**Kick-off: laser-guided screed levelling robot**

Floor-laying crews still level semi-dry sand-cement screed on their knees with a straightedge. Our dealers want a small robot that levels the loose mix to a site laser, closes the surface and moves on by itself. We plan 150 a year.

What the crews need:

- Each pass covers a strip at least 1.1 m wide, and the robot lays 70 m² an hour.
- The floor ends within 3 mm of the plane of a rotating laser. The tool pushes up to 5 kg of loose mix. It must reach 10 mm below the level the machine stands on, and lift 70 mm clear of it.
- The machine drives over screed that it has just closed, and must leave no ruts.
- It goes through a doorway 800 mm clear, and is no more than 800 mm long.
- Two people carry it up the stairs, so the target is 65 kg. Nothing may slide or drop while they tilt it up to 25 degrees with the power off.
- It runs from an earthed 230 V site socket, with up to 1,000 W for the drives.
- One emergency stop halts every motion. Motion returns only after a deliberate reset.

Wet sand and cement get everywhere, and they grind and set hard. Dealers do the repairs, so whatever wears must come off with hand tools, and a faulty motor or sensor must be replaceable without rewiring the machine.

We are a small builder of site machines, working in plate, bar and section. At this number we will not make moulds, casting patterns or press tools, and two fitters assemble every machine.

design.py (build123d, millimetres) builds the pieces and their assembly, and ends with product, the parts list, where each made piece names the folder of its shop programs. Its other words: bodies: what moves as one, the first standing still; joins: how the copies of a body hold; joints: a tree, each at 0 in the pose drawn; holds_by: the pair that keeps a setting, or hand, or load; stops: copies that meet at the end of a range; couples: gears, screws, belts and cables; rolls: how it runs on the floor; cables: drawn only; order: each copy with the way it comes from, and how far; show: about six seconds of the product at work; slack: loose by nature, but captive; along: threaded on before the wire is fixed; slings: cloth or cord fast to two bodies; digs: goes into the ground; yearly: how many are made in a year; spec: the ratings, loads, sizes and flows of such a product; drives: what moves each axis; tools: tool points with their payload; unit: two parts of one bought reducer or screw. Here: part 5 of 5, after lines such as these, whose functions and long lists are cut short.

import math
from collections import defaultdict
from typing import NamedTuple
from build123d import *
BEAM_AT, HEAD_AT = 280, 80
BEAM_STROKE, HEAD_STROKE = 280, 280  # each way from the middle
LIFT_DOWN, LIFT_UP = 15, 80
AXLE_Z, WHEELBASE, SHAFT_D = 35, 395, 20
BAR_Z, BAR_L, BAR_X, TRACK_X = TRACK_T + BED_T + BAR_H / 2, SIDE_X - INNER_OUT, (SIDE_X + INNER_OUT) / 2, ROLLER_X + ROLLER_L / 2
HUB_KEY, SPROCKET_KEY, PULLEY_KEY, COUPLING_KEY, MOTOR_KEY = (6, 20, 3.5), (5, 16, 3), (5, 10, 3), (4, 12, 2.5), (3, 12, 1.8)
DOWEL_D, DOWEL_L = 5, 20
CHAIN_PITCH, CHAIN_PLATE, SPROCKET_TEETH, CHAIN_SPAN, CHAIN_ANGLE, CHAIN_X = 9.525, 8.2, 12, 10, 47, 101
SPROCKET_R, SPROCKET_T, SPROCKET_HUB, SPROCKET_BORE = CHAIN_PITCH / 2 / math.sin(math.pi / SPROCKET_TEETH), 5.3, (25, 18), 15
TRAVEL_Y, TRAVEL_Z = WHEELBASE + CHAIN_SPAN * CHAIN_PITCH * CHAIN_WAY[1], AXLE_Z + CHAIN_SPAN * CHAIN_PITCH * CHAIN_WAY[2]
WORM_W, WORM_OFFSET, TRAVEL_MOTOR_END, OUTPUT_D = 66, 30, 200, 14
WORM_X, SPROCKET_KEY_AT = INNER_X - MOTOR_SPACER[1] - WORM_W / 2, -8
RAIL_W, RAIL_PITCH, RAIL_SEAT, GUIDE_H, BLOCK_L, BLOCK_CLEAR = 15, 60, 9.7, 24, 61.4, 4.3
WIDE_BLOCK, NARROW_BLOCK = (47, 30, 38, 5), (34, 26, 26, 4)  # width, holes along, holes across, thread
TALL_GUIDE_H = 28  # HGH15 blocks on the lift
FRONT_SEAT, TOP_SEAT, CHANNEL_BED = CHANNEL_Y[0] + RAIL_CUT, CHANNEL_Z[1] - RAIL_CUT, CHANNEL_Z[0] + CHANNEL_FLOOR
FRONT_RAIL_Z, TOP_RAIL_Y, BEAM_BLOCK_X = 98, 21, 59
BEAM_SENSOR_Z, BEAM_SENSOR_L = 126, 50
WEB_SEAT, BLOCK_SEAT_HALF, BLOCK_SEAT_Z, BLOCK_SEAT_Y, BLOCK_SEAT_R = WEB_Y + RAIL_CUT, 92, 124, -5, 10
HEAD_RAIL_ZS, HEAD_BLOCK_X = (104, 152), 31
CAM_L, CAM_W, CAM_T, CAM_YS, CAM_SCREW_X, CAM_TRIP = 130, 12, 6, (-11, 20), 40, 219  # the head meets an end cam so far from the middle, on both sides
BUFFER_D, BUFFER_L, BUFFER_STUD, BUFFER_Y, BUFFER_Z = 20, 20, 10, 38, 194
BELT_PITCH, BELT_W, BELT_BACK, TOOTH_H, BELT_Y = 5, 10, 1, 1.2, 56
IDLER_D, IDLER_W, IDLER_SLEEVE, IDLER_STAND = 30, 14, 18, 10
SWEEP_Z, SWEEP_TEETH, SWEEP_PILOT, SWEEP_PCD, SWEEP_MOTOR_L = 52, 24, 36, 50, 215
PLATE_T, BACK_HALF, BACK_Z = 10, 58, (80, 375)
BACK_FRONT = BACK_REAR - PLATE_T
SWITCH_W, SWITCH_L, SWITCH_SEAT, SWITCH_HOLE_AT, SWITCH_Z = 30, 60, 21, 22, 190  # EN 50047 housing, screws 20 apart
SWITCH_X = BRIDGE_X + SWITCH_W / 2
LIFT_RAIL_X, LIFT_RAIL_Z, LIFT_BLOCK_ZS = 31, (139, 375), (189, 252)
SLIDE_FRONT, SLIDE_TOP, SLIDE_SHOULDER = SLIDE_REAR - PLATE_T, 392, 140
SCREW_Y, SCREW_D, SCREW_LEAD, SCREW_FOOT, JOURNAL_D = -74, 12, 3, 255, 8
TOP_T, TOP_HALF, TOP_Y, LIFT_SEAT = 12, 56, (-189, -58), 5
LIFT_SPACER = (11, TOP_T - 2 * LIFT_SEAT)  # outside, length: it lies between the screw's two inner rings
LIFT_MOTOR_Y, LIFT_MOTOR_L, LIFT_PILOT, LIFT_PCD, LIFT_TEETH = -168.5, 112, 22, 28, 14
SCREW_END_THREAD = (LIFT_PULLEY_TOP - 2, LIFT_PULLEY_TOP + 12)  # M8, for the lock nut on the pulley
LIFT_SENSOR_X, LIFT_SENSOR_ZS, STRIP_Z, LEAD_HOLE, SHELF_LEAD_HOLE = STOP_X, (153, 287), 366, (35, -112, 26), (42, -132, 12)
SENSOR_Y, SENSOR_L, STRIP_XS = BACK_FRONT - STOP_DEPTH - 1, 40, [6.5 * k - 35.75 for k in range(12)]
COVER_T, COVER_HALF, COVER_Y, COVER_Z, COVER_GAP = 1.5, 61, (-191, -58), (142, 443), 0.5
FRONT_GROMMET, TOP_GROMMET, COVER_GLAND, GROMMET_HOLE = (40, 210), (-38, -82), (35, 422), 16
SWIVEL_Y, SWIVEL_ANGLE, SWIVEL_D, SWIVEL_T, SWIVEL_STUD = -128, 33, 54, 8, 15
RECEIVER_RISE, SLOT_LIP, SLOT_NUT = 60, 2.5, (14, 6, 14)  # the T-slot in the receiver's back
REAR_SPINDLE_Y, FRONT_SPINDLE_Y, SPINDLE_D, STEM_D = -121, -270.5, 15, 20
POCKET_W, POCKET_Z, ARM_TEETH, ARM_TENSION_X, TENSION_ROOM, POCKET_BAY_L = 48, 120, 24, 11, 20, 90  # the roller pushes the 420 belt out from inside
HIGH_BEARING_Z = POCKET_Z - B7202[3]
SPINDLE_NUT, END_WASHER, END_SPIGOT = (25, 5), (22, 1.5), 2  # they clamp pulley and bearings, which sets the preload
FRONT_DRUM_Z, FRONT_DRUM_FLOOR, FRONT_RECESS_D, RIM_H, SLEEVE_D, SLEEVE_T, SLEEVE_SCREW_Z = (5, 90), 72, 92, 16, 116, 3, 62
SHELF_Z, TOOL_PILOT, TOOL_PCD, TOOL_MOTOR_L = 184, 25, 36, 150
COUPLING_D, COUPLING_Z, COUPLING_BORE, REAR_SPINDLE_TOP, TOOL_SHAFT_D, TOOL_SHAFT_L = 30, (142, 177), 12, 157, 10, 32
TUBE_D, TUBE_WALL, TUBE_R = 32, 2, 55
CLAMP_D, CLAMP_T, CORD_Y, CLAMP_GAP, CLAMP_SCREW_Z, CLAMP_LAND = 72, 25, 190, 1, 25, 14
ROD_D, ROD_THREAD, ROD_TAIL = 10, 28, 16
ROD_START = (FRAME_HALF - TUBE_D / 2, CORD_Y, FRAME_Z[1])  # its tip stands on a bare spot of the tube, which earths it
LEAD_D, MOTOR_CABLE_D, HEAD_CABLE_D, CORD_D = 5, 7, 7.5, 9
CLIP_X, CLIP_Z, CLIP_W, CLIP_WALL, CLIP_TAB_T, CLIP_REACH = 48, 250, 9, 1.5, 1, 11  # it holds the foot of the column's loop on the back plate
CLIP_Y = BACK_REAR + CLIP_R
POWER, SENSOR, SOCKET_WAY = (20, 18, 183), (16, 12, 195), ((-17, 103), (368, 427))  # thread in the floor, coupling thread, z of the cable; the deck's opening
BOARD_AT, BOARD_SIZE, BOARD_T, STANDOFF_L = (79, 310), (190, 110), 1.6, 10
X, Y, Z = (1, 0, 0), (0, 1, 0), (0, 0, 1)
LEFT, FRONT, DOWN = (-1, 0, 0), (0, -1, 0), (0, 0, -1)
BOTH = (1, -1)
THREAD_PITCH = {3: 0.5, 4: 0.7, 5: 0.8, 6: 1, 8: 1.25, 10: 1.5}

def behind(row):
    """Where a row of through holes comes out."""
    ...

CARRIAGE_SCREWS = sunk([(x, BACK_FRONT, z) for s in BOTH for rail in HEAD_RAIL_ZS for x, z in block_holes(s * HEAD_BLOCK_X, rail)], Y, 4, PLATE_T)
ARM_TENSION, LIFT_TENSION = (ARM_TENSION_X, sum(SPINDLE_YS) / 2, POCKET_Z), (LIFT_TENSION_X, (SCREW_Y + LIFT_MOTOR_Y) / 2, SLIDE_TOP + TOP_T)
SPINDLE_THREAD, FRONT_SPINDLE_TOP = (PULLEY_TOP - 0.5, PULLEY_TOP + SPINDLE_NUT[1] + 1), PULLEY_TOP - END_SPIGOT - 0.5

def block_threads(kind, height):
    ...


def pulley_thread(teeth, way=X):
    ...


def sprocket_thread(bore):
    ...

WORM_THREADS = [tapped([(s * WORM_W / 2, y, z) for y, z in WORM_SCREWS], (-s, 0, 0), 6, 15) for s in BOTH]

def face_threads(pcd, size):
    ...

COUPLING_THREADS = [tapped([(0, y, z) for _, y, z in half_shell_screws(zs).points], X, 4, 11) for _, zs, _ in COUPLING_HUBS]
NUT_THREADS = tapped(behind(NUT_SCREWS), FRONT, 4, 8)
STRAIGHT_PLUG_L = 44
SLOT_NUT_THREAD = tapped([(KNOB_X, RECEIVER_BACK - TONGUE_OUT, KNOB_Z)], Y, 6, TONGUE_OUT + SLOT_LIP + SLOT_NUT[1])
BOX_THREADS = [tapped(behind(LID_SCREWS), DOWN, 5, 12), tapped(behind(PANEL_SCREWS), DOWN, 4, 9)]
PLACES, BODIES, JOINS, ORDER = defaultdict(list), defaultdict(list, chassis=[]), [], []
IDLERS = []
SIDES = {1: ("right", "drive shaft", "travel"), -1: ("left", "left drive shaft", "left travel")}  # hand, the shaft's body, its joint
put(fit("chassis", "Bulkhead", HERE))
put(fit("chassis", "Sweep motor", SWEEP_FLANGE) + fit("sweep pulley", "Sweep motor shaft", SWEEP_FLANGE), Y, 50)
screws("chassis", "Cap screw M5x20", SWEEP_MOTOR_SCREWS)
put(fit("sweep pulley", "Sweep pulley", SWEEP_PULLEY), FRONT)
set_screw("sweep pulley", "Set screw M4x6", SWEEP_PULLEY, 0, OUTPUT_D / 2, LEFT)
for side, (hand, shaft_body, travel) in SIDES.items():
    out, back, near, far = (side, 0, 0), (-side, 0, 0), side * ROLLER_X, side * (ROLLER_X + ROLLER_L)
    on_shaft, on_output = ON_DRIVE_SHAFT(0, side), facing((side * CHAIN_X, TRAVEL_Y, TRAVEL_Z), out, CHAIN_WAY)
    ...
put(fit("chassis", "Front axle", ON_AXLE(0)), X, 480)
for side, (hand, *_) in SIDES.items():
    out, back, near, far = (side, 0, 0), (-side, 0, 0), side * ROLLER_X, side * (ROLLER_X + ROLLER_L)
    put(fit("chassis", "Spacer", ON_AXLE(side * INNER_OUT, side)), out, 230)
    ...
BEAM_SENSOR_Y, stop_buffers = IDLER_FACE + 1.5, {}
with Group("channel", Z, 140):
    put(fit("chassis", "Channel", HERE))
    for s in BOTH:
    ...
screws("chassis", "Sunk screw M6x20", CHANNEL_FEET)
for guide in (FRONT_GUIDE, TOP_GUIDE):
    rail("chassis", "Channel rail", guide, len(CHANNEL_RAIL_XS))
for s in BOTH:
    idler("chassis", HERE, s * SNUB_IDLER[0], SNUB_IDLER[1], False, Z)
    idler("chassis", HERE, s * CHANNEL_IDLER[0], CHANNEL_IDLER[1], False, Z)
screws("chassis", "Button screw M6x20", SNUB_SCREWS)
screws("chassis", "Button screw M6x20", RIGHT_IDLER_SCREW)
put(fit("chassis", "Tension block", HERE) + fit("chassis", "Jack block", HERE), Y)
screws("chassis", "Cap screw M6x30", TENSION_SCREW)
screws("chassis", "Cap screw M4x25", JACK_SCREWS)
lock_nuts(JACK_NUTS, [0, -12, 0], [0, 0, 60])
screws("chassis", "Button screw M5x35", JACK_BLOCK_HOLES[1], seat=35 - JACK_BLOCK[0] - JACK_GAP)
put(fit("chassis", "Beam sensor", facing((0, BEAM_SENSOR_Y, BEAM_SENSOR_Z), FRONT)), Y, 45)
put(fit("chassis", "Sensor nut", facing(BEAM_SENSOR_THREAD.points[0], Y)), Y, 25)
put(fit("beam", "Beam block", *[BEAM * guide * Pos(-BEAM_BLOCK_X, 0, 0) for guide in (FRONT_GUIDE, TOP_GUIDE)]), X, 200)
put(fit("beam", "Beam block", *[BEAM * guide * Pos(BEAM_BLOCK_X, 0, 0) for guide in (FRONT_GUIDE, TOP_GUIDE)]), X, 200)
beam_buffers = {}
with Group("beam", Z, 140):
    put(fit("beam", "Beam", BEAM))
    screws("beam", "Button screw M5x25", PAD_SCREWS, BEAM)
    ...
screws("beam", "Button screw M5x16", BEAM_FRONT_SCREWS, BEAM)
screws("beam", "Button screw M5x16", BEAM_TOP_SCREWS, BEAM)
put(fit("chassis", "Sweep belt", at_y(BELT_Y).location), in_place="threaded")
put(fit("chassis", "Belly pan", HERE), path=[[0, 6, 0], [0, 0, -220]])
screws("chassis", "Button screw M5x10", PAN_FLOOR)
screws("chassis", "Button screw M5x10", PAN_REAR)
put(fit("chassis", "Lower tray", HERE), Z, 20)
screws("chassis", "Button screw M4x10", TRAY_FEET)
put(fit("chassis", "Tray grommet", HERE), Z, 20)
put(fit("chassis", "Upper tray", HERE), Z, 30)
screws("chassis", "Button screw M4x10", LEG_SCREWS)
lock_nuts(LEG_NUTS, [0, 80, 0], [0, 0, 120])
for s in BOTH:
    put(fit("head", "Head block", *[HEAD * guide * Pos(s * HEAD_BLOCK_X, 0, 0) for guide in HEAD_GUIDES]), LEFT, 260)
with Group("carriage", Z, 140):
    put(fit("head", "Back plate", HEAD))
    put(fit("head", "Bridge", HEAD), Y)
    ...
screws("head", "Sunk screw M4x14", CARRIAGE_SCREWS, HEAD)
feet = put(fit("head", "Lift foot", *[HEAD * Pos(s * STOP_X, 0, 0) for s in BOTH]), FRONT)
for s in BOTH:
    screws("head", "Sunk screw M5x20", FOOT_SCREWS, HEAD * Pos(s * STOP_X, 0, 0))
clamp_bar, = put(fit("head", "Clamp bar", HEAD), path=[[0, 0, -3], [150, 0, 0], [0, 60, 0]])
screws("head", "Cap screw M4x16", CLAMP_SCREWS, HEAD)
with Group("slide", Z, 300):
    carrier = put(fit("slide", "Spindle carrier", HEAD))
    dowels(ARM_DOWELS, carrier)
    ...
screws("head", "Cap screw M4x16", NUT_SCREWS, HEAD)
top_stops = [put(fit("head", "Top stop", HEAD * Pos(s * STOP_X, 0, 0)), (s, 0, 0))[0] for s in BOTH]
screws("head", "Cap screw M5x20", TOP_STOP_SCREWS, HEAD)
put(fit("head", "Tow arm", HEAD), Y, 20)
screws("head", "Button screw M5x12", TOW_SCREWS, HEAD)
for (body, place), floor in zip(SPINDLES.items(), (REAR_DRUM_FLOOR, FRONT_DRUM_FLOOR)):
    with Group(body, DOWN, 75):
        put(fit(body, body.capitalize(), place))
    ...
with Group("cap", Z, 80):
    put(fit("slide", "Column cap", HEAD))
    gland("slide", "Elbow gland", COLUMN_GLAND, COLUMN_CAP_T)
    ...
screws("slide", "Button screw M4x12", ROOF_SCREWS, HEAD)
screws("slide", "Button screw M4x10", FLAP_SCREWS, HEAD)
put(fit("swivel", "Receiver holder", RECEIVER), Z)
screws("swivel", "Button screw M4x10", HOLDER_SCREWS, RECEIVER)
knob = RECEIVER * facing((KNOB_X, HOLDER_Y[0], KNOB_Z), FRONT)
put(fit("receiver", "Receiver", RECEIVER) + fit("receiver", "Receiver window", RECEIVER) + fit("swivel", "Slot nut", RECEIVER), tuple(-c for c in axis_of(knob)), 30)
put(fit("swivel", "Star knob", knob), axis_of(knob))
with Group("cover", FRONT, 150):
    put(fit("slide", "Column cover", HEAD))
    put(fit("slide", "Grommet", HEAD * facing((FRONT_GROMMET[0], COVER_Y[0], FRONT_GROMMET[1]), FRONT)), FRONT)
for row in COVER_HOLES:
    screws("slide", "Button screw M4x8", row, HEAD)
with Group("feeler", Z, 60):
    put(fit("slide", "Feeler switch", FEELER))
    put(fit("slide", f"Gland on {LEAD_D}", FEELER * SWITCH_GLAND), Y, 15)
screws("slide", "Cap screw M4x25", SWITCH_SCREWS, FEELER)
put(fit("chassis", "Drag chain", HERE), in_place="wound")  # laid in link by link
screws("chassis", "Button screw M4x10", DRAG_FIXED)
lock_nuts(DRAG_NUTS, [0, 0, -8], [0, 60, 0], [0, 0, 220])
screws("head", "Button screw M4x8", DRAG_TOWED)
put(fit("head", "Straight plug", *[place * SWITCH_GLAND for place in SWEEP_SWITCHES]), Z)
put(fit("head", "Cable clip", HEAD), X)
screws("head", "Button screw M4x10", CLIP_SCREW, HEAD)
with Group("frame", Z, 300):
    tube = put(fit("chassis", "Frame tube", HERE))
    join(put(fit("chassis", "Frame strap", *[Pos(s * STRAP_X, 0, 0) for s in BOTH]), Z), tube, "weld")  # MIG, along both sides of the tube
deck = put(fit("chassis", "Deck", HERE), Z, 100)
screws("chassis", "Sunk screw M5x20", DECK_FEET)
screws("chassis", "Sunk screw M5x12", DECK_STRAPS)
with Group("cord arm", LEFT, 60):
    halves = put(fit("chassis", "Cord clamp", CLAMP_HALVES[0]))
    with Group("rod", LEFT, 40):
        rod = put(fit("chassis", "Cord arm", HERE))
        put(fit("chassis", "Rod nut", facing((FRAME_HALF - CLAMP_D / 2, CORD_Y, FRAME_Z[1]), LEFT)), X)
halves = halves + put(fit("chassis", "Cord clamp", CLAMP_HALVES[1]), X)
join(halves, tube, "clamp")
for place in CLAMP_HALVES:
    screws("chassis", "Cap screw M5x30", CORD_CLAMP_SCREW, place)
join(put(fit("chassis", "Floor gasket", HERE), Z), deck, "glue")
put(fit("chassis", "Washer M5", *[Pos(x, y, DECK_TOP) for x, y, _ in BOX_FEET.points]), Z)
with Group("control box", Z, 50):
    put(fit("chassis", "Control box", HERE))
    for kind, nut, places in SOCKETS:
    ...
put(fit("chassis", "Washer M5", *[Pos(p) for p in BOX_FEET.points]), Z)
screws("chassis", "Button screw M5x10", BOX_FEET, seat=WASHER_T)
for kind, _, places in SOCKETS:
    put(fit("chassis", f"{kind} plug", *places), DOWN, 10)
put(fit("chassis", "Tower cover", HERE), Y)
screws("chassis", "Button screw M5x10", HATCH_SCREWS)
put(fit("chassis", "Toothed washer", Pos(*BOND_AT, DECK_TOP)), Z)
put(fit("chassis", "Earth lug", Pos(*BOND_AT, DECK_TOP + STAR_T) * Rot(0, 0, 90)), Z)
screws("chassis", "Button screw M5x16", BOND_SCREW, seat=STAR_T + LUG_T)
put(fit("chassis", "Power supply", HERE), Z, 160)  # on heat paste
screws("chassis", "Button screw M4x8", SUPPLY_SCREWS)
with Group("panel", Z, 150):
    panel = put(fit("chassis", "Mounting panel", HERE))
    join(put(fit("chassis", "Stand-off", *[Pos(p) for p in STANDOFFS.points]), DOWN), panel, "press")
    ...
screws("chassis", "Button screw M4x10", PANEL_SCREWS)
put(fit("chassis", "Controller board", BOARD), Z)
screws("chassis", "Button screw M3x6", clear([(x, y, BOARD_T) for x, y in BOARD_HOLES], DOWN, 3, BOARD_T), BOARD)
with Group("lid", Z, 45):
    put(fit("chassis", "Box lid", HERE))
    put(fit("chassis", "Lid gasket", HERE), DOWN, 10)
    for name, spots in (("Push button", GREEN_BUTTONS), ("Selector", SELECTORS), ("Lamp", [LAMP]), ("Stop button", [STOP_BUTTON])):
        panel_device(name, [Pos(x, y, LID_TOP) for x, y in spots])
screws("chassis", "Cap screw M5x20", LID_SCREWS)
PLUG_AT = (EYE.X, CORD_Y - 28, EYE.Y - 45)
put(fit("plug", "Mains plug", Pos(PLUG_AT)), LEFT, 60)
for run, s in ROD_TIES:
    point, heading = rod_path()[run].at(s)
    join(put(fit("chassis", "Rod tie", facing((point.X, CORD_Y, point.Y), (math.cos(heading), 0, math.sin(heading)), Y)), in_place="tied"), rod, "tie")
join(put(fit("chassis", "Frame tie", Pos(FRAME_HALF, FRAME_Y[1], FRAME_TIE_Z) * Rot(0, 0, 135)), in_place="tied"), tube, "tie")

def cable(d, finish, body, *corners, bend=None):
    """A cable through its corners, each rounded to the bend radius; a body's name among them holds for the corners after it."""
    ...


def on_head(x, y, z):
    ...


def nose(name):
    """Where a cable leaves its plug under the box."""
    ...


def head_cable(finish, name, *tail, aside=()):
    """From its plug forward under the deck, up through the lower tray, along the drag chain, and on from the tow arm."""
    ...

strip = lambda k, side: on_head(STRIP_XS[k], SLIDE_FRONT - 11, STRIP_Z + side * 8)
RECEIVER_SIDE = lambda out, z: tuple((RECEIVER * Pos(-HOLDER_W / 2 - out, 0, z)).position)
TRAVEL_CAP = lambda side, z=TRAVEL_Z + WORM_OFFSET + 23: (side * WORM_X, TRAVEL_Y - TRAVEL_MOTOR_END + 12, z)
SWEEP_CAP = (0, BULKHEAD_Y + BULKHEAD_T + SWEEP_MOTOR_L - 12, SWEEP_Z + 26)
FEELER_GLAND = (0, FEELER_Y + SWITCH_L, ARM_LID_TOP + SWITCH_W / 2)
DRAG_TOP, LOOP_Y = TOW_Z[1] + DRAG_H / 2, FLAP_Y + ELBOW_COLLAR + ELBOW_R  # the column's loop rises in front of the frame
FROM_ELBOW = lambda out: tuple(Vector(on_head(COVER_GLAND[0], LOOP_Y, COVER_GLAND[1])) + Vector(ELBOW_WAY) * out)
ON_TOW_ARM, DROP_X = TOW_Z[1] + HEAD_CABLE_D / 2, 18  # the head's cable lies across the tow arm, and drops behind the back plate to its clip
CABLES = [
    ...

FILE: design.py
    *[cable(MOTOR_CABLE_D, "black rubber", "chassis", nose(hand), (nose(hand)[0], 340, POWER[2]), (side * WORM_X, 250, POWER[2]), TRAVEL_CAP(side, POWER[2]), TRAVEL_CAP(side), bend=21)
      for side, (hand, *_) in SIDES.items()],
    cable(MOTOR_CABLE_D, "black rubber", "chassis", nose("sweep"), (nose("sweep")[0], 340, POWER[2]), (*SWEEP_CAP[:2], POWER[2]), SWEEP_CAP, bend=21),
    cable(LEAD_D, "grey rubber", "chassis", nose("beam sensor"), (nose("beam sensor")[0], 230, SENSOR[2]), (0, 150, SENSOR[2]), (0, 150, BEAM_SENSOR_Z), (0, BEAM_SENSOR_Y + BEAM_SENSOR_L, BEAM_SENSOR_Z)),
    head_cable("white rubber", "head", (-25, 50, DRAG_TOP), on_head(DROP_X, CLIP_Y, ON_TOW_ARM), on_head(DROP_X, CLIP_Y, CLIP_Z), on_head(118, CLIP_Y, CLIP_Z),
               on_head(160, (CLIP_Y + LOOP_Y) / 2, 300), "slide", FROM_ELBOW(125), FROM_ELBOW(0), on_head(COVER_GLAND[0], LEAD_HOLE[1] + 4, COVER_GLAND[1]), on_head(COVER_GLAND[0], LEAD_HOLE[1] + 4, STRIP_Z + 8)),
    *[head_cable("grey rubber", name, (x, 40, DRAG_TOP), (x, 40, z), on_head(SWITCH_X, cam, z), on_head(SWITCH_X, cam, SWITCH_Z + SWITCH_L + STRAIGHT_PLUG_L - 4), aside=aside)
      for name, x, z, cam, aside in (("middle switch", -52, 330, CAM_YS[1], ()),
                                     ("end switch", -62, 322, CAM_YS[0], [(nose("end switch")[0], 260, SENSOR[2]), (66, 180, SENSOR[2])]))],
    cable(LEAD_D, "white rubber", "slide", on_head(0, FEELER_GLAND[1] - 10, FEELER_GLAND[2]), on_head(0, COVER_Y[0], FEELER_GLAND[2]), on_head(FRONT_GROMMET[0], -217, FRONT_GROMMET[1]),
          on_head(FRONT_GROMMET[0], -168, FRONT_GROMMET[1]), on_head(37, -168, 335), on_head(STRIP_XS[11], SLIDE_FRONT - 11, 335), strip(11, -1), bend=15),
    cable(4, "grey rubber", "receiver", RECEIVER_SIDE(0, 520), RECEIVER_SIDE(22, 520), RECEIVER_SIDE(22, 478), "slide", on_head(-46, -110, 478), on_head(-8, -76, 478), on_head(-8, -76, 530),
          on_head(*TOP_GROMMET, 530), on_head(*TOP_GROMMET, 424), on_head(26, LEAD_HOLE[1] - 4, 424), on_head(28, LEAD_HOLE[1] - 4, 395), strip(10, 1)),
    cable(4, "black rubber", "slide", on_head(-18, REAR_SPINDLE_Y - 8, SHELF_Z + PLATE_T + TOOL_MOTOR_L - 6), on_head(-46, REAR_SPINDLE_Y - 8, 338), on_head(-36, SLIDE_FRONT - 11, 338), strip(0, -1)),
    cable(4, "black rubber", "slide", on_head(-12, LIFT_MOTOR_Y, SLIDE_TOP - LIFT_MOTOR_L + 5), on_head(-34, LIFT_MOTOR_Y, 285), on_head(-30, SLIDE_FRONT - 11, 310), strip(1, -1)),
    *[cable(3, "black rubber", "slide", on_head(s * LIFT_SENSOR_X, SENSOR_Y - SENSOR_L, z), on_head(s * SHELF_LEAD_HOLE[0], SHELF_LEAD_HOLE[1], z), on_head(s * SHELF_LEAD_HOLE[0], SHELF_LEAD_HOLE[1], 384),
            on_head(s * 20, SLIDE_FRONT - 11, 384), strip(8 if s > 0 else 3, 1))
      for s, z in zip(BOTH, LIFT_SENSOR_ZS)],
]


# ---------------------------------------------------------------- product

def made(material, finish):
    return {"material": material, "finish": finish}


def bought(name, material, finish, grams=None, *rows, threads=()):
    inner = [{"male": False, "d": row.d, "pitch": THREAD_PITCH[row.d], "from": p, "to": q} for row in rows for p, q in zip(row.points, behind(row))]
    return {"bought": name, "material": material, "finish": finish, **({"grams": grams} if grams else {}), **({"threads": inner + list(threads)} if inner or threads else {})}


def thread(male, d, pitch, start, end):
    return {"male": male, "d": d, "pitch": pitch, "from": [0, 0, start], "to": [0, 0, end]}


ALUMINIUM, STAINLESS = made("aluminium 6061-T6", "aluminium"), made("stainless steel 304", "stainless steel")
WHITE, CREAM, RED = made("acetal (POM)", "#e9e9ee plastic"), made("acetal (POM)", "#ebe5c8 plastic"), made("mild steel S235", "#dc1f30 paint")
MADE = {
    **dict.fromkeys(["Inner plate right", "Inner plate left", "Bulkhead", "Track bar", "Roller", "Drive roller", "Roller hub", "Motor spacer", "Deck", "Beam", "End block", "Idler block",
                     "Rail stop", "Tension block", "Jack block", "Back plate", "Bridge", "Clamp cap", "Clamp bar", "Lift foot", "Top stop", "Slide plate", "Motor shelf", "Top plate",
                     "Cap post", "Cover stay", "Spindle carrier"], ALUMINIUM),
    **dict.fromkeys(["Side plate right", "Side plate left", "Belly pan", "Tower cover", "Scraper", "Spacer", "Front axle", "Drive shaft", "Lower tray", "Upper tray", "Cam strip", "Pad spring",
                     "Tow arm", "Arm lid", "Front spindle", "End washer", "Drum hub", "Drum sleeve", "Column cover", "Column cap", "Receiver holder"], STAINLESS),
    **dict.fromkeys(["Bearing cap", "Axle cap", "Rear drum", "Drag pad"], WHITE), **dict.fromkeys(["Tool arm", "Front drum"], CREAM), **dict.fromkeys(["Frame tube", "Frame strap"], RED),
    "Channel": made("aluminium 6063-T6", "aluminium"), "Slide bed": made("HDPE", "black plastic"),
    "Rear spindle": {**STAINLESS, "threads": [thread(True, SPINDLE_D, 1, SPINDLE_THREAD[1], SPINDLE_THREAD[0])]},
    "Cord clamp": {**made("acetal (POM)", "black plastic"), "threads": [{"male": False, "d": ROD_D, "pitch": THREAD_PITCH[ROD_D], "from": [-CLAMP_D / 2, 0, 0], "to": [-TUBE_D / 2, 0, 0]}]},
    "Cord arm": {**STAINLESS, "threads": [{"male": True, "d": ROD_D, "pitch": THREAD_PITCH[ROD_D], "from": ROD_START, "to": [ROD_START[0] - ROD_THREAD, *ROD_START[1:]]}]},
    "Swivel": {**ALUMINIUM, "threads": [thread(True, 8, 1.25, COVER_Z[1] - SWIVEL_STUD, COVER_Z[1] - 2)]},
    "Mounting panel": made("galvanised steel DX51D", "zinc steel"), "Controller board": made("FR4", "green plastic"),
}
STANDARD = {"Cap": "ISO4762", "Button": "ISO7380", "Sunk": "ISO10642", "Set": "ISO4026"}
TRAVEL_MOTOR = "DC motor 24 V 100 W with 80:1 worm gearbox and Hall encoder"
SWEEP_MOTOR = "DC motor 24 V 120 W with 15:1 planetary gearbox, power-off brake and Hall encoder"
TOOL_MOTOR = "DC motor 24 V 100 W with 12:1 planetary gearbox"
LIFT_MOTOR = "DC motor 24 V 40 W with 14:1 planetary gearbox"
GUIDE, IDLER, LEAD_SCREW = "linear ball guide size 15, HGR15 rail and sealed block", "flanged belt idler 30 x 12 on sealed ball bearings", "lead screw Tr12x3 with bronze block nut"
TENSIONER = "eccentric tension roller 30 x 12 on a sealed bearing"
BEARINGS = {6004: "sealed ball bearing 6004-2RS", 6804: "sealed ball bearing 6804-2RS", 7202: "sealed angular contact ball bearing 7202-B-2RS, for mounting in pairs"}
RECEIVER_UNIT, ENCLOSURE = "laser receiver 24 V with grade outputs and a mounting slide", "enclosure 380 x 300 x 170 IP65, with its cut-outs"
PANEL_THREAD, SWITCH_THREAD = [thread(True, 22, 1, 0, -16)], [{"male": False, "d": 16, "pitch": 1.5, "from": [0, SWITCH_L, SWITCH_W / 2], "to": [0, SWITCH_L - 10, SWITCH_W / 2]}]
BOUGHT = {
    # Every screw that goes into metal without a lock nut, but for the earth screw and the beam's lock screw, is set with medium thread-locker, and so is the rear spindle's nut.
    # The beam's lock screw, M10x40, has a nylon patch instead, so that it stays where it is turned.
    **{name: {"bought": f"{STANDARD[name.split()[0]]} {name.split()[2]}", "finish": "stainless steel"} for name in PLACES if name.split()[1:2] == ["screw"] and name.split()[0] in STANDARD},
    **{f"Bearing {size} {ring} ring": bought(name, "steel", "steel") for size, name in BEARINGS.items() for ring in ("inner", "outer")},
    **{f"Bearing 698 {ring} ring": {"bought": "BEARING 698"} for ring in ("inner", "outer")},
    # The web between each pair of bearing seats is measured, and its spacer is matched to it within 0.005: the nut then leaves the pair as its maker set it.
    "Bearing spacer": bought("ground spacer ring 15 x 21 x 3, matched to its web", "steel", "steel"), "Dowel": {"bought": f"ISO2338 {DOWEL_D}x{DOWEL_L}"},
    "Lift spacer": bought(f"ground spacer ring {JOURNAL_D} x {LIFT_SPACER[0]} x {LIFT_SPACER[1]}, matched to its web", "steel", "steel"),
    "Spindle nut": bought("slotted lock nut KM2, M15 x 1", "steel", "steel", threads=[thread(False, SPINDLE_D, 1, 0, SPINDLE_NUT[1])]),
    "Washer M6": {"bought": "ISO7089 M6"}, "Toothed washer": bought("toothed washer DIN 6798 A 5.3", "stainless steel", "stainless steel"),
    "Washer M5": bought("sealing washer M5", "PA6", "white plastic"), "Wave washer": {"bought": "DIN137 M8"}, "Lock nut": {"bought": "ISO7040 M8"}, "Stand-off": {"bought": f"STANDOFF M3x{STANDOFF_L}"},
    "Lock nut M4": {"bought": "ISO10511 M4"}, "Rod nut": {"bought": f"ISO4035 M{ROD_D}"},
    **{f"Gland on {d}": {"bought": "GLAND M16", "finish": "white plastic"} for d in (LEAD_D, CORD_D)},
    "Elbow gland": bought("elbow cable gland M16 x 1.5, 90 degrees, for 5 to 10", "PA6", "black plastic", threads=[thread(True, 16, 1.5, 0, -8)]),
    "Gland nut": bought("gland lock nut M16 x 1.5", "PA6", "white plastic", threads=[thread(False, 16, 1.5, 0, 5)]),
    "Panel seal": bought("flat seal 22 x 28 x 1", "rubber EPDM", "black rubber"),
    "Panel nut": bought("panel nut M22 x 1", "PA6", "black plastic", threads=[thread(False, 22, 1, 0, 6)]),
    **{name: bought(f"parallel key DIN 6885 A {key[0]} x {key[0]} x {key[1]}", "steel", "steel")
       for name, key in (("Key", HUB_KEY), ("Sprocket key", SPROCKET_KEY), ("Pulley key", PULLEY_KEY), ("Coupling key", COUPLING_KEY))},
    "Socket nut": bought("lock nut M20 x 1.5", "PA6", "black plastic", threads=[thread(False, POWER[0], 1.5, 0, 5)]),
    **{f"{kind} socket": bought(f"keyed panel socket IP67, {ways}, with leads", "PA6", "black plastic", threads=[thread(True, size[0], 1.5, 0, -10), thread(True, size[1], 1, 13, 3)])
       for kind, size, ways in (("Power", POWER, "4 x 16 A and 8 signal ways"), ("Sensor", SENSOR, "M12, 3 ways"))},
    **{f"{kind} plug": bought(f"keyed angled plug IP67, {ways}", "PA6", "black plastic", threads=[thread(False, size[1], 1, 4, 13)])
       for kind, size, ways in (("Power", POWER, "4 x 16 A and 8 signal ways"), ("Sensor", SENSOR, "M12, 3 ways"))},
    "Straight plug": bought("keyed straight plug IP67, M12, 3 ways", "PA6", "black plastic", threads=[thread(False, SENSOR[1], 1, 4, 13)]),
    "Rod tie": bought("cable tie 4.5 x 100", "PA6", "black plastic"), "Frame tie": bought("cable tie 4.5 x 200", "PA6", "black plastic"),
    "Cable clip": bought("lined P-clip DIN 3016 for 7 to 8, band 9, hole for M4", "stainless steel", "stainless steel", 4),
    "Floor gasket": bought("self-adhesive sealing tape 6 x 1.5, closed-cell EPDM", "foam", "black rubber"),
    "Lagging": bought("grooved rubber lagging sleeve 58 x 64 x 96", "rubber", "black rubber"),
    "Eccentric": bought(TENSIONER, "steel", "steel"), "Tension roller": bought(TENSIONER, "aluminium", "aluminium"),
    # Stretched 0.3 %, a belt has 475 N in each run, and takes 580 N from the lagging at a friction of 0.45; its fabric slides on the bed with 90 N.
    "Travel belt": bought("endless two-ply conveyor belt 198 x 3 x 988, bare polyester fabric inside, with a K6 guide rib", "rubber", "#2f8062 rubber"),
    "Travel motor": bought(TRAVEL_MOTOR, "steel", "black paint", 3400, *WORM_THREADS), "Travel motor shaft": bought(TRAVEL_MOTOR, "steel", "steel"),
    "Sweep motor": bought(SWEEP_MOTOR, "steel", "black paint", 3000, face_threads(SWEEP_PCD, 5)), "Sweep motor shaft": bought(SWEEP_MOTOR, "steel", "steel"),
    "Tool motor": bought(TOOL_MOTOR, "steel", "black paint", 1250, face_threads(TOOL_PCD, 4)), "Tool motor shaft": bought(TOOL_MOTOR, "steel", "steel"),
    "Lift motor": bought(LIFT_MOTOR, "steel", "black paint", 520, face_threads(LIFT_PCD, 3)), "Lift motor shaft": bought(LIFT_MOTOR, "steel", "steel"),
    "Motor sprocket": bought("sprocket 06B-1, 12 teeth, bore 14 keyed", "steel", "steel", None, sprocket_thread(OUTPUT_D)),

    "Shaft sprocket": bought("sprocket 06B-1, 12 teeth, bore 15 keyed", "steel", "steel", None, sprocket_thread(SPROCKET_BORE)),
    "Roller chain": bought("roller chain 06B-1, 32 links", "steel", "blackened steel"),
    **{name: bought(GUIDE, "steel", "#55555a paint") for name in ("Channel rail", "Beam rail", "Lift rail")},
    "Beam block": bought(GUIDE, "steel", "steel", 170, block_threads(WIDE_BLOCK, GUIDE_H)),
    "Head block": bought(GUIDE, "steel", "steel", 140, block_threads(NARROW_BLOCK, GUIDE_H)),
    "Lift block": bought(GUIDE, "steel", "steel", 180, block_threads(NARROW_BLOCK, TALL_GUIDE_H)),
    "Buffer": bought("rubber buffer 20 x 20 with M6 stud", "rubber", "black rubber", threads=[thread(True, 6, 1, 0, -BUFFER_STUD)]),
    "Idler": bought(IDLER, "aluminium", "aluminium"), "Idler sleeve": bought(IDLER, "steel", "steel", threads=[thread(False, 6, 1, 0, IDLER_SLEEVE)]),
    "Sweep pulley": bought(f"toothed pulley T5, {SWEEP_TEETH} teeth, bore 14 keyed", "aluminium", "aluminium", None, pulley_thread(SWEEP_TEETH, LEFT)),
    **{name: bought(f"toothed pulley AT5, {ARM_TEETH} teeth{flanges}, bore 15 keyed", "steel", "steel") for name, flanges in (("Arm pulley", ""), ("Plain arm pulley", ", without flanges"))},
    **{name: bought(f"toothed pulley T5, {LIFT_TEETH} teeth{flanges}", "aluminium", "aluminium", None, pulley_thread(LIFT_TEETH)) for name, flanges in (("Lift pulley", ""), ("Plain lift pulley", ", without flanges"))},
    "Sweep belt": bought("toothed belt T5 x 10, polyurethane on steel cord", "TPU", "white rubber"),
    "Arm belt": bought("toothed belt AT5-420 x 10", "TPU", "white rubber"), "Lift belt": bought("toothed belt T5-260 x 10", "TPU", "white rubber"),
    "Lead screw": bought(LEAD_SCREW, "steel", "steel", threads=[thread(True, JOURNAL_D, THREAD_PITCH[JOURNAL_D], *SCREW_END_THREAD[::-1])]),
    "Lead nut": bought(LEAD_SCREW, "phosphor bronze", "bronze", None, NUT_THREADS),
    "Coupling": bought("jaw coupling 30 x 35 with half-shell hubs, bores 12 and 10 keyed", "aluminium", "aluminium", None, *COUPLING_THREADS),
    **{name: bought(f"half shell of the jaw coupling, bore {bore}", "aluminium", "aluminium") for name, bore in (("Spindle half shell", COUPLING_BORE), ("Motor half shell", TOOL_SHAFT_D))},
    "Lip seal": bought("shaft seal 20 x 35 x 5", "rubber NBR", "black rubber"),
    "Grommet": bought("cable grommet for a 16 hole in 1.5 sheet", "rubber EPDM", "white rubber"), "Cap grommet": bought("cable grommet for a 16 hole in 3 sheet", "rubber EPDM", "white rubber"),
    "Tray grommet": bought("split oblong cable grommet for a 44 x 32 slot in 2 sheet, three ways", "rubber EPDM", "black rubber"),
    "Sweep switch": bought("inductive switch 24 V in an EN 50047 housing", "PBT-GF30", "#35457f plastic", 80, threads=SWITCH_THREAD),
    "Feeler switch": bought("whisker limit switch 24 V, EN 50047", "PBT-GF30", "#4a5c9c plastic", 80, threads=SWITCH_THREAD),
    **{name: bought(f"inductive sensor M8 x {length}, 24 V, 2 mm range on all metals", "stainless steel", "stainless steel", threads=[thread(True, 8, 1, 0, -length)])
       for name, length in (("Lift sensor", SENSOR_L), ("Beam sensor", BEAM_SENSOR_L))},
    "Sensor nut": bought("thin lock nut M8 x 1", "stainless steel", "stainless steel", threads=[thread(False, 8, 1, 0, 4)]),
    "Terminal strip": bought("plug-in terminal strip, 12 ways, 16 A", "PA6", "grey plastic"),
    "Receiver": bought(RECEIVER_UNIT, "ABS", "#e04a58 plastic", 300), "Slot nut": bought(RECEIVER_UNIT, "steel", "zinc steel", None, SLOT_NUT_THREAD),
    "Receiver window": bought(RECEIVER_UNIT, "PC", "#2a1416 plastic"),
    "Star knob": bought("star knob 26 with M6 x 12 stud", "PA6", "black plastic", threads=[thread(True, 6, 1, 0, -12)]),
    "Drag chain": bought("self-supporting drag chain 17 x 30 inside, R38, 20 and 29 links joined back to back, with end brackets and cable grips", "PA6", "black plastic"),
    "Control box": bought(ENCLOSURE, "PC-ABS V0", "#dfe2e2 plastic", None, *BOX_THREADS), "Box lid": bought("lid for the " + ENCLOSURE, "PC-ABS V0", "#d5d8d8 plastic"),
    "Lid gasket": bought("foam gasket for the lid of the " + ENCLOSURE, "foam", "black rubber"),
    "Push button": bought("push button 22 mm, 24 V", "PC", "#7fae9c plastic", 25, threads=PANEL_THREAD),
    "Selector": bought("selector switch 22 mm, 24 V", "PA6", "black plastic", 30, threads=PANEL_THREAD),
    "Lamp": bought("pilot lamp 22 mm, 24 V 0.5 W", "PC", "white plastic", 20, threads=PANEL_THREAD),
    "Stop button": bought("emergency stop button 22 mm, latching, two normally closed contacts", "PA6", "red plastic", 50, threads=PANEL_THREAD),
    "Main switch": bought("two-pole main switch 230 V 16 A, 22 mm", "PA6", "black plastic", 50, threads=PANEL_THREAD),
    "Power supply": bought("power supply 230 V to 24 V, 1000 W, fanless, cooled through its base", "aluminium", "aluminium", 1750),
    "DIN rail": bought("mounting rail EN 60715 35 x 7.5", "steel", "zinc steel"),
    "Logic supply": bought("power supply 230 V to 24 V, 36 W, with rail clip", "PC", "grey plastic", 120),
    "Safety relay": bought("two-channel safety relay 24 V with monitored reset, with rail clip", "PA6", "yellow plastic", 150),
    "Radio receiver": bought("radio remote receiver 24 V, with rail clip", "PC", "grey plastic", 120),
    "Contactor": bought("two-pole contactor 230 V 25 A with mirror contact, coil 24 V, with rail clip", "PA6", "white plastic", 220),
    "Breaker": bought("two-pole circuit breaker 230 V 10 A with 30 mA residual-current trip, with rail clip", "PA6", "white plastic", 200),
    "Mains terminal": bought("terminal block L N PE, 230 V, with rail clip", "PA6", "grey plastic", 70),
    "Earth lug": bought("ring terminal 5.3", "brass", "brass"),
    "Mains plug": bought("mains plug 230 V 16 A, earthed, IP44", "rubber", "#9a9892 rubber", 120),
}


def hinge(name, on, at, axis, moves=None, **more):
    return {"name": name, "type": "hinge", "on": on, "moves": moves or name, "at": list(at), "axis": axis, **more}


def slide(name, on, moves, at, axis, low, high):
    return {"name": name, "type": "slide", "on": on, "moves": moves, "at": list(at), "axis": axis, "range": [low, high]}


BEAM_RANGE = {s: s * BEAM_STROKE - BEAM_AT for s in BOTH}
HEAD_RANGE = {s: s * HEAD_STROKE - (HEAD_AT - BEAM_AT) for s in BOTH}
SPIN = 1800  # degrees a second
product = {
    "name": "Laser-guided screed levelling robot",
    "yearly": 150,
    "pieces": {**{name: {"folder": name.lower().replace(" ", "_"), **piece} for name, piece in MADE.items()}, **BOUGHT},
    "bodies": dict(BODIES),
    "joins": JOINS,
    "joints": [
        *[joint for side, (hand, shaft_body, travel) in SIDES.items() for joint in (
            hinge(travel, "chassis", (side * TRACK_X, WHEELBASE, AXLE_Z), X, shaft_body),
            hinge(f"{travel} output", "chassis", (side * CHAIN_X, TRAVEL_Y, TRAVEL_Z), X),
            hinge(f"{hand} roller", "chassis", (side * TRACK_X, 0, AXLE_Z), X))],
        # The drag pad holds the beam until the head, slowed over a cam strip, meets a buffer and pushes it. The beam sensor then re-zeroes the encoder at each pass.
        {**slide("beam", "chassis", "beam", (BEAM_AT, TOP_RAIL_Y, TOP_SEAT + RAIL_W / 2), X, BEAM_RANGE[-1], BEAM_RANGE[1]), "holds_by": [drag_pad, "Channel-1"]},
        slide("head", "beam", "head", (HEAD_AT, WEB_SEAT - RAIL_W / 2, HEAD_RAIL_ZS[1]), X, HEAD_RANGE[-1], HEAD_RANGE[1]),
        hinge("sweep pulley", "chassis", (0, BELT_Y, SWEEP_Z), Y),
        *IDLERS,
        slide("lift", "head", "slide", on_head(LIFT_RAIL_X, BACK_FRONT - RAIL_W / 2, sum(LIFT_BLOCK_ZS) / 2), Z, -LIFT_DOWN, LIFT_UP),
        hinge("lift screw", "slide", on_head(0, SCREW_Y, SLIDE_TOP + TOP_T / 2), Z),
        hinge("lift motor", "slide", on_head(0, LIFT_MOTOR_Y, SLIDE_TOP), Z),
        hinge("rear drum", "slide", on_head(0, REAR_SPINDLE_Y, HIGH_BEARING_Z), Z),
        hinge("front drum", "slide", on_head(0, FRONT_SPINDLE_Y, HIGH_BEARING_Z), Z),
        hinge("arm tension", "slide", on_head(*ARM_TENSION), Z),
        hinge("lift tension", "slide", on_head(*LIFT_TENSION), Z),
        hinge("swivel", "slide", on_head(0, SWIVEL_Y, COVER_Z[1]), Z, holds_by=["Wave washer-1", "Column cap-1"]),  # the lead ends its turn
        {**slide("grade", "swivel", "receiver", knob.position, Z, 0, RECEIVER_RISE), "holds_by": ["Receiver-1", "Receiver holder-1"]},
        {"name": "plug", "type": "ball", "on": "chassis", "moves": "plug", "at": list(PLUG_AT), "axis": Z, "slack": True},
    ],
    "stops": [
        *[{"joint": "beam", "at": BEAM_RANGE[s], "between": [idler_block, stop_buffers[s]]} for s in BOTH],
        *[{"joint": "head", "at": HEAD_RANGE[s], "between": [clamp_bar, beam_buffers[s]]} for s in BOTH],
        {"joint": "lift", "at": -LIFT_DOWN, "between": [lift_blocks[0], feet[0]]},
        {"joint": "lift", "at": LIFT_UP, "between": [lift_blocks[2], top_stops[0]]},
        *[{"joint": "grade", "at": z, "between": ["Receiver-1", "Slot nut-1"]} for z in (0, RECEIVER_RISE)],
    ],
    "couples": [
        *[couple for k, (hand, _, travel) in enumerate(SIDES.values(), 1) for couple in (
            {"follows": f"{travel} output", "drive": travel, "between": [f"Motor sprocket-{k}", f"Shaft sprocket-{k}"], "belt": f"Roller chain-{k}"},
            {"follows": f"{hand} roller", "drive": travel, "between": [f"Roller-{k}", f"Lagging-{2 * k}"], "belt": f"Travel belt-{k}"})],
        {"follows": "sweep pulley", "drive": "head", "cable": True, "ratio": 360 / (SWEEP_TEETH * BELT_PITCH)},  # it follows head and beam together
        {"follows": "lift screw", "drive": "lift", "ratio": 360 / SCREW_LEAD, "between": ["Lead screw-1", "Lead nut-1"], "unit": True},
        {"follows": "lift motor", "drive": "lift screw", "between": ["Plain lift pulley-1", "Lift pulley-1"], "belt": "Lift belt-1"},
        {"follows": "front drum", "drive": "rear drum", "between": ["Plain arm pulley-1", "Arm pulley-1"], "belt": "Arm belt-1"},
    ],
    "rolls": {"along": FRONT, "wheels": [["travel", "Lagging-1", "Lagging-2"], ["left travel", "Lagging-3", "Lagging-4"], ["right roller", "Roller-1"], ["left roller", "Roller-2"]], "driven_by": "travel"},
    "slings": [["Sweep belt-1", "chassis", "beam"], ["Drag chain-1", "chassis", "head"]],
    # Each peak is set by the current limit of its bridge.
    "drives": [
        *[{"joint": travel, "by": [f"Travel motor-{k}", f"Travel motor shaft-{k}"], "rated": 12, "peak": 24, "speed": 220} for k, (*_, travel) in enumerate(SIDES.values(), 1)],
        {"joint": "head", "by": ["Sweep motor-1", "Sweep motor shaft-1"], "rated": 160, "peak": 250, "speed": 400, "with": "beam", "brake": True},
        {"joint": "lift", "by": ["Lift motor-1", "Lift motor shaft-1"], "rated": 500, "peak": 700, "speed": 15},
        {"joint": "rear drum", "by": ["Tool motor-1", "Tool motor shaft-1"], "rated": 2.5, "peak": 6, "speed": SPIN},
    ],
    "tools": [{"on": "Front drum-1", "at": on_head(0, FRONT_SPINDLE_Y, FRONT_DRUM_Z[0]), "payload_kg": 5}],  # the mix that the drums push
    "digs": ["Rear drum-1", "Front drum-1", "Drum sleeve-1"],
    "cables": CABLES,
    "order": ORDER,
    "show": [
        {"move": {"head": HEAD_RANGE[-1], "rear drum": 0.2 * SPIN}, "seconds": 0.3, "steady": True},
        {"move": {"beam": BEAM_RANGE[-1], "rear drum": 1.6 * SPIN}, "seconds": 1.4, "steady": True},
        {"move": {"lift": 50, "travel": 180, "left travel": 180, "rear drum": 2.8 * SPIN}, "seconds": 1.2},
        {"move": {"lift": 0, "rear drum": 3.6 * SPIN}, "seconds": 0.8},
        {"move": {"head": HEAD_RANGE[1], "rear drum": 5 * SPIN}, "seconds": 1.4, "steady": True},
        {"move": {"beam": BEAM_RANGE[1], "rear drum": 6.4 * SPIN}, "seconds": 1.4, "steady": True},
    ],
    "spec": {"grams": 65000, "volts": 230, "watts": 1000, "size": [None, 800, None]},
}
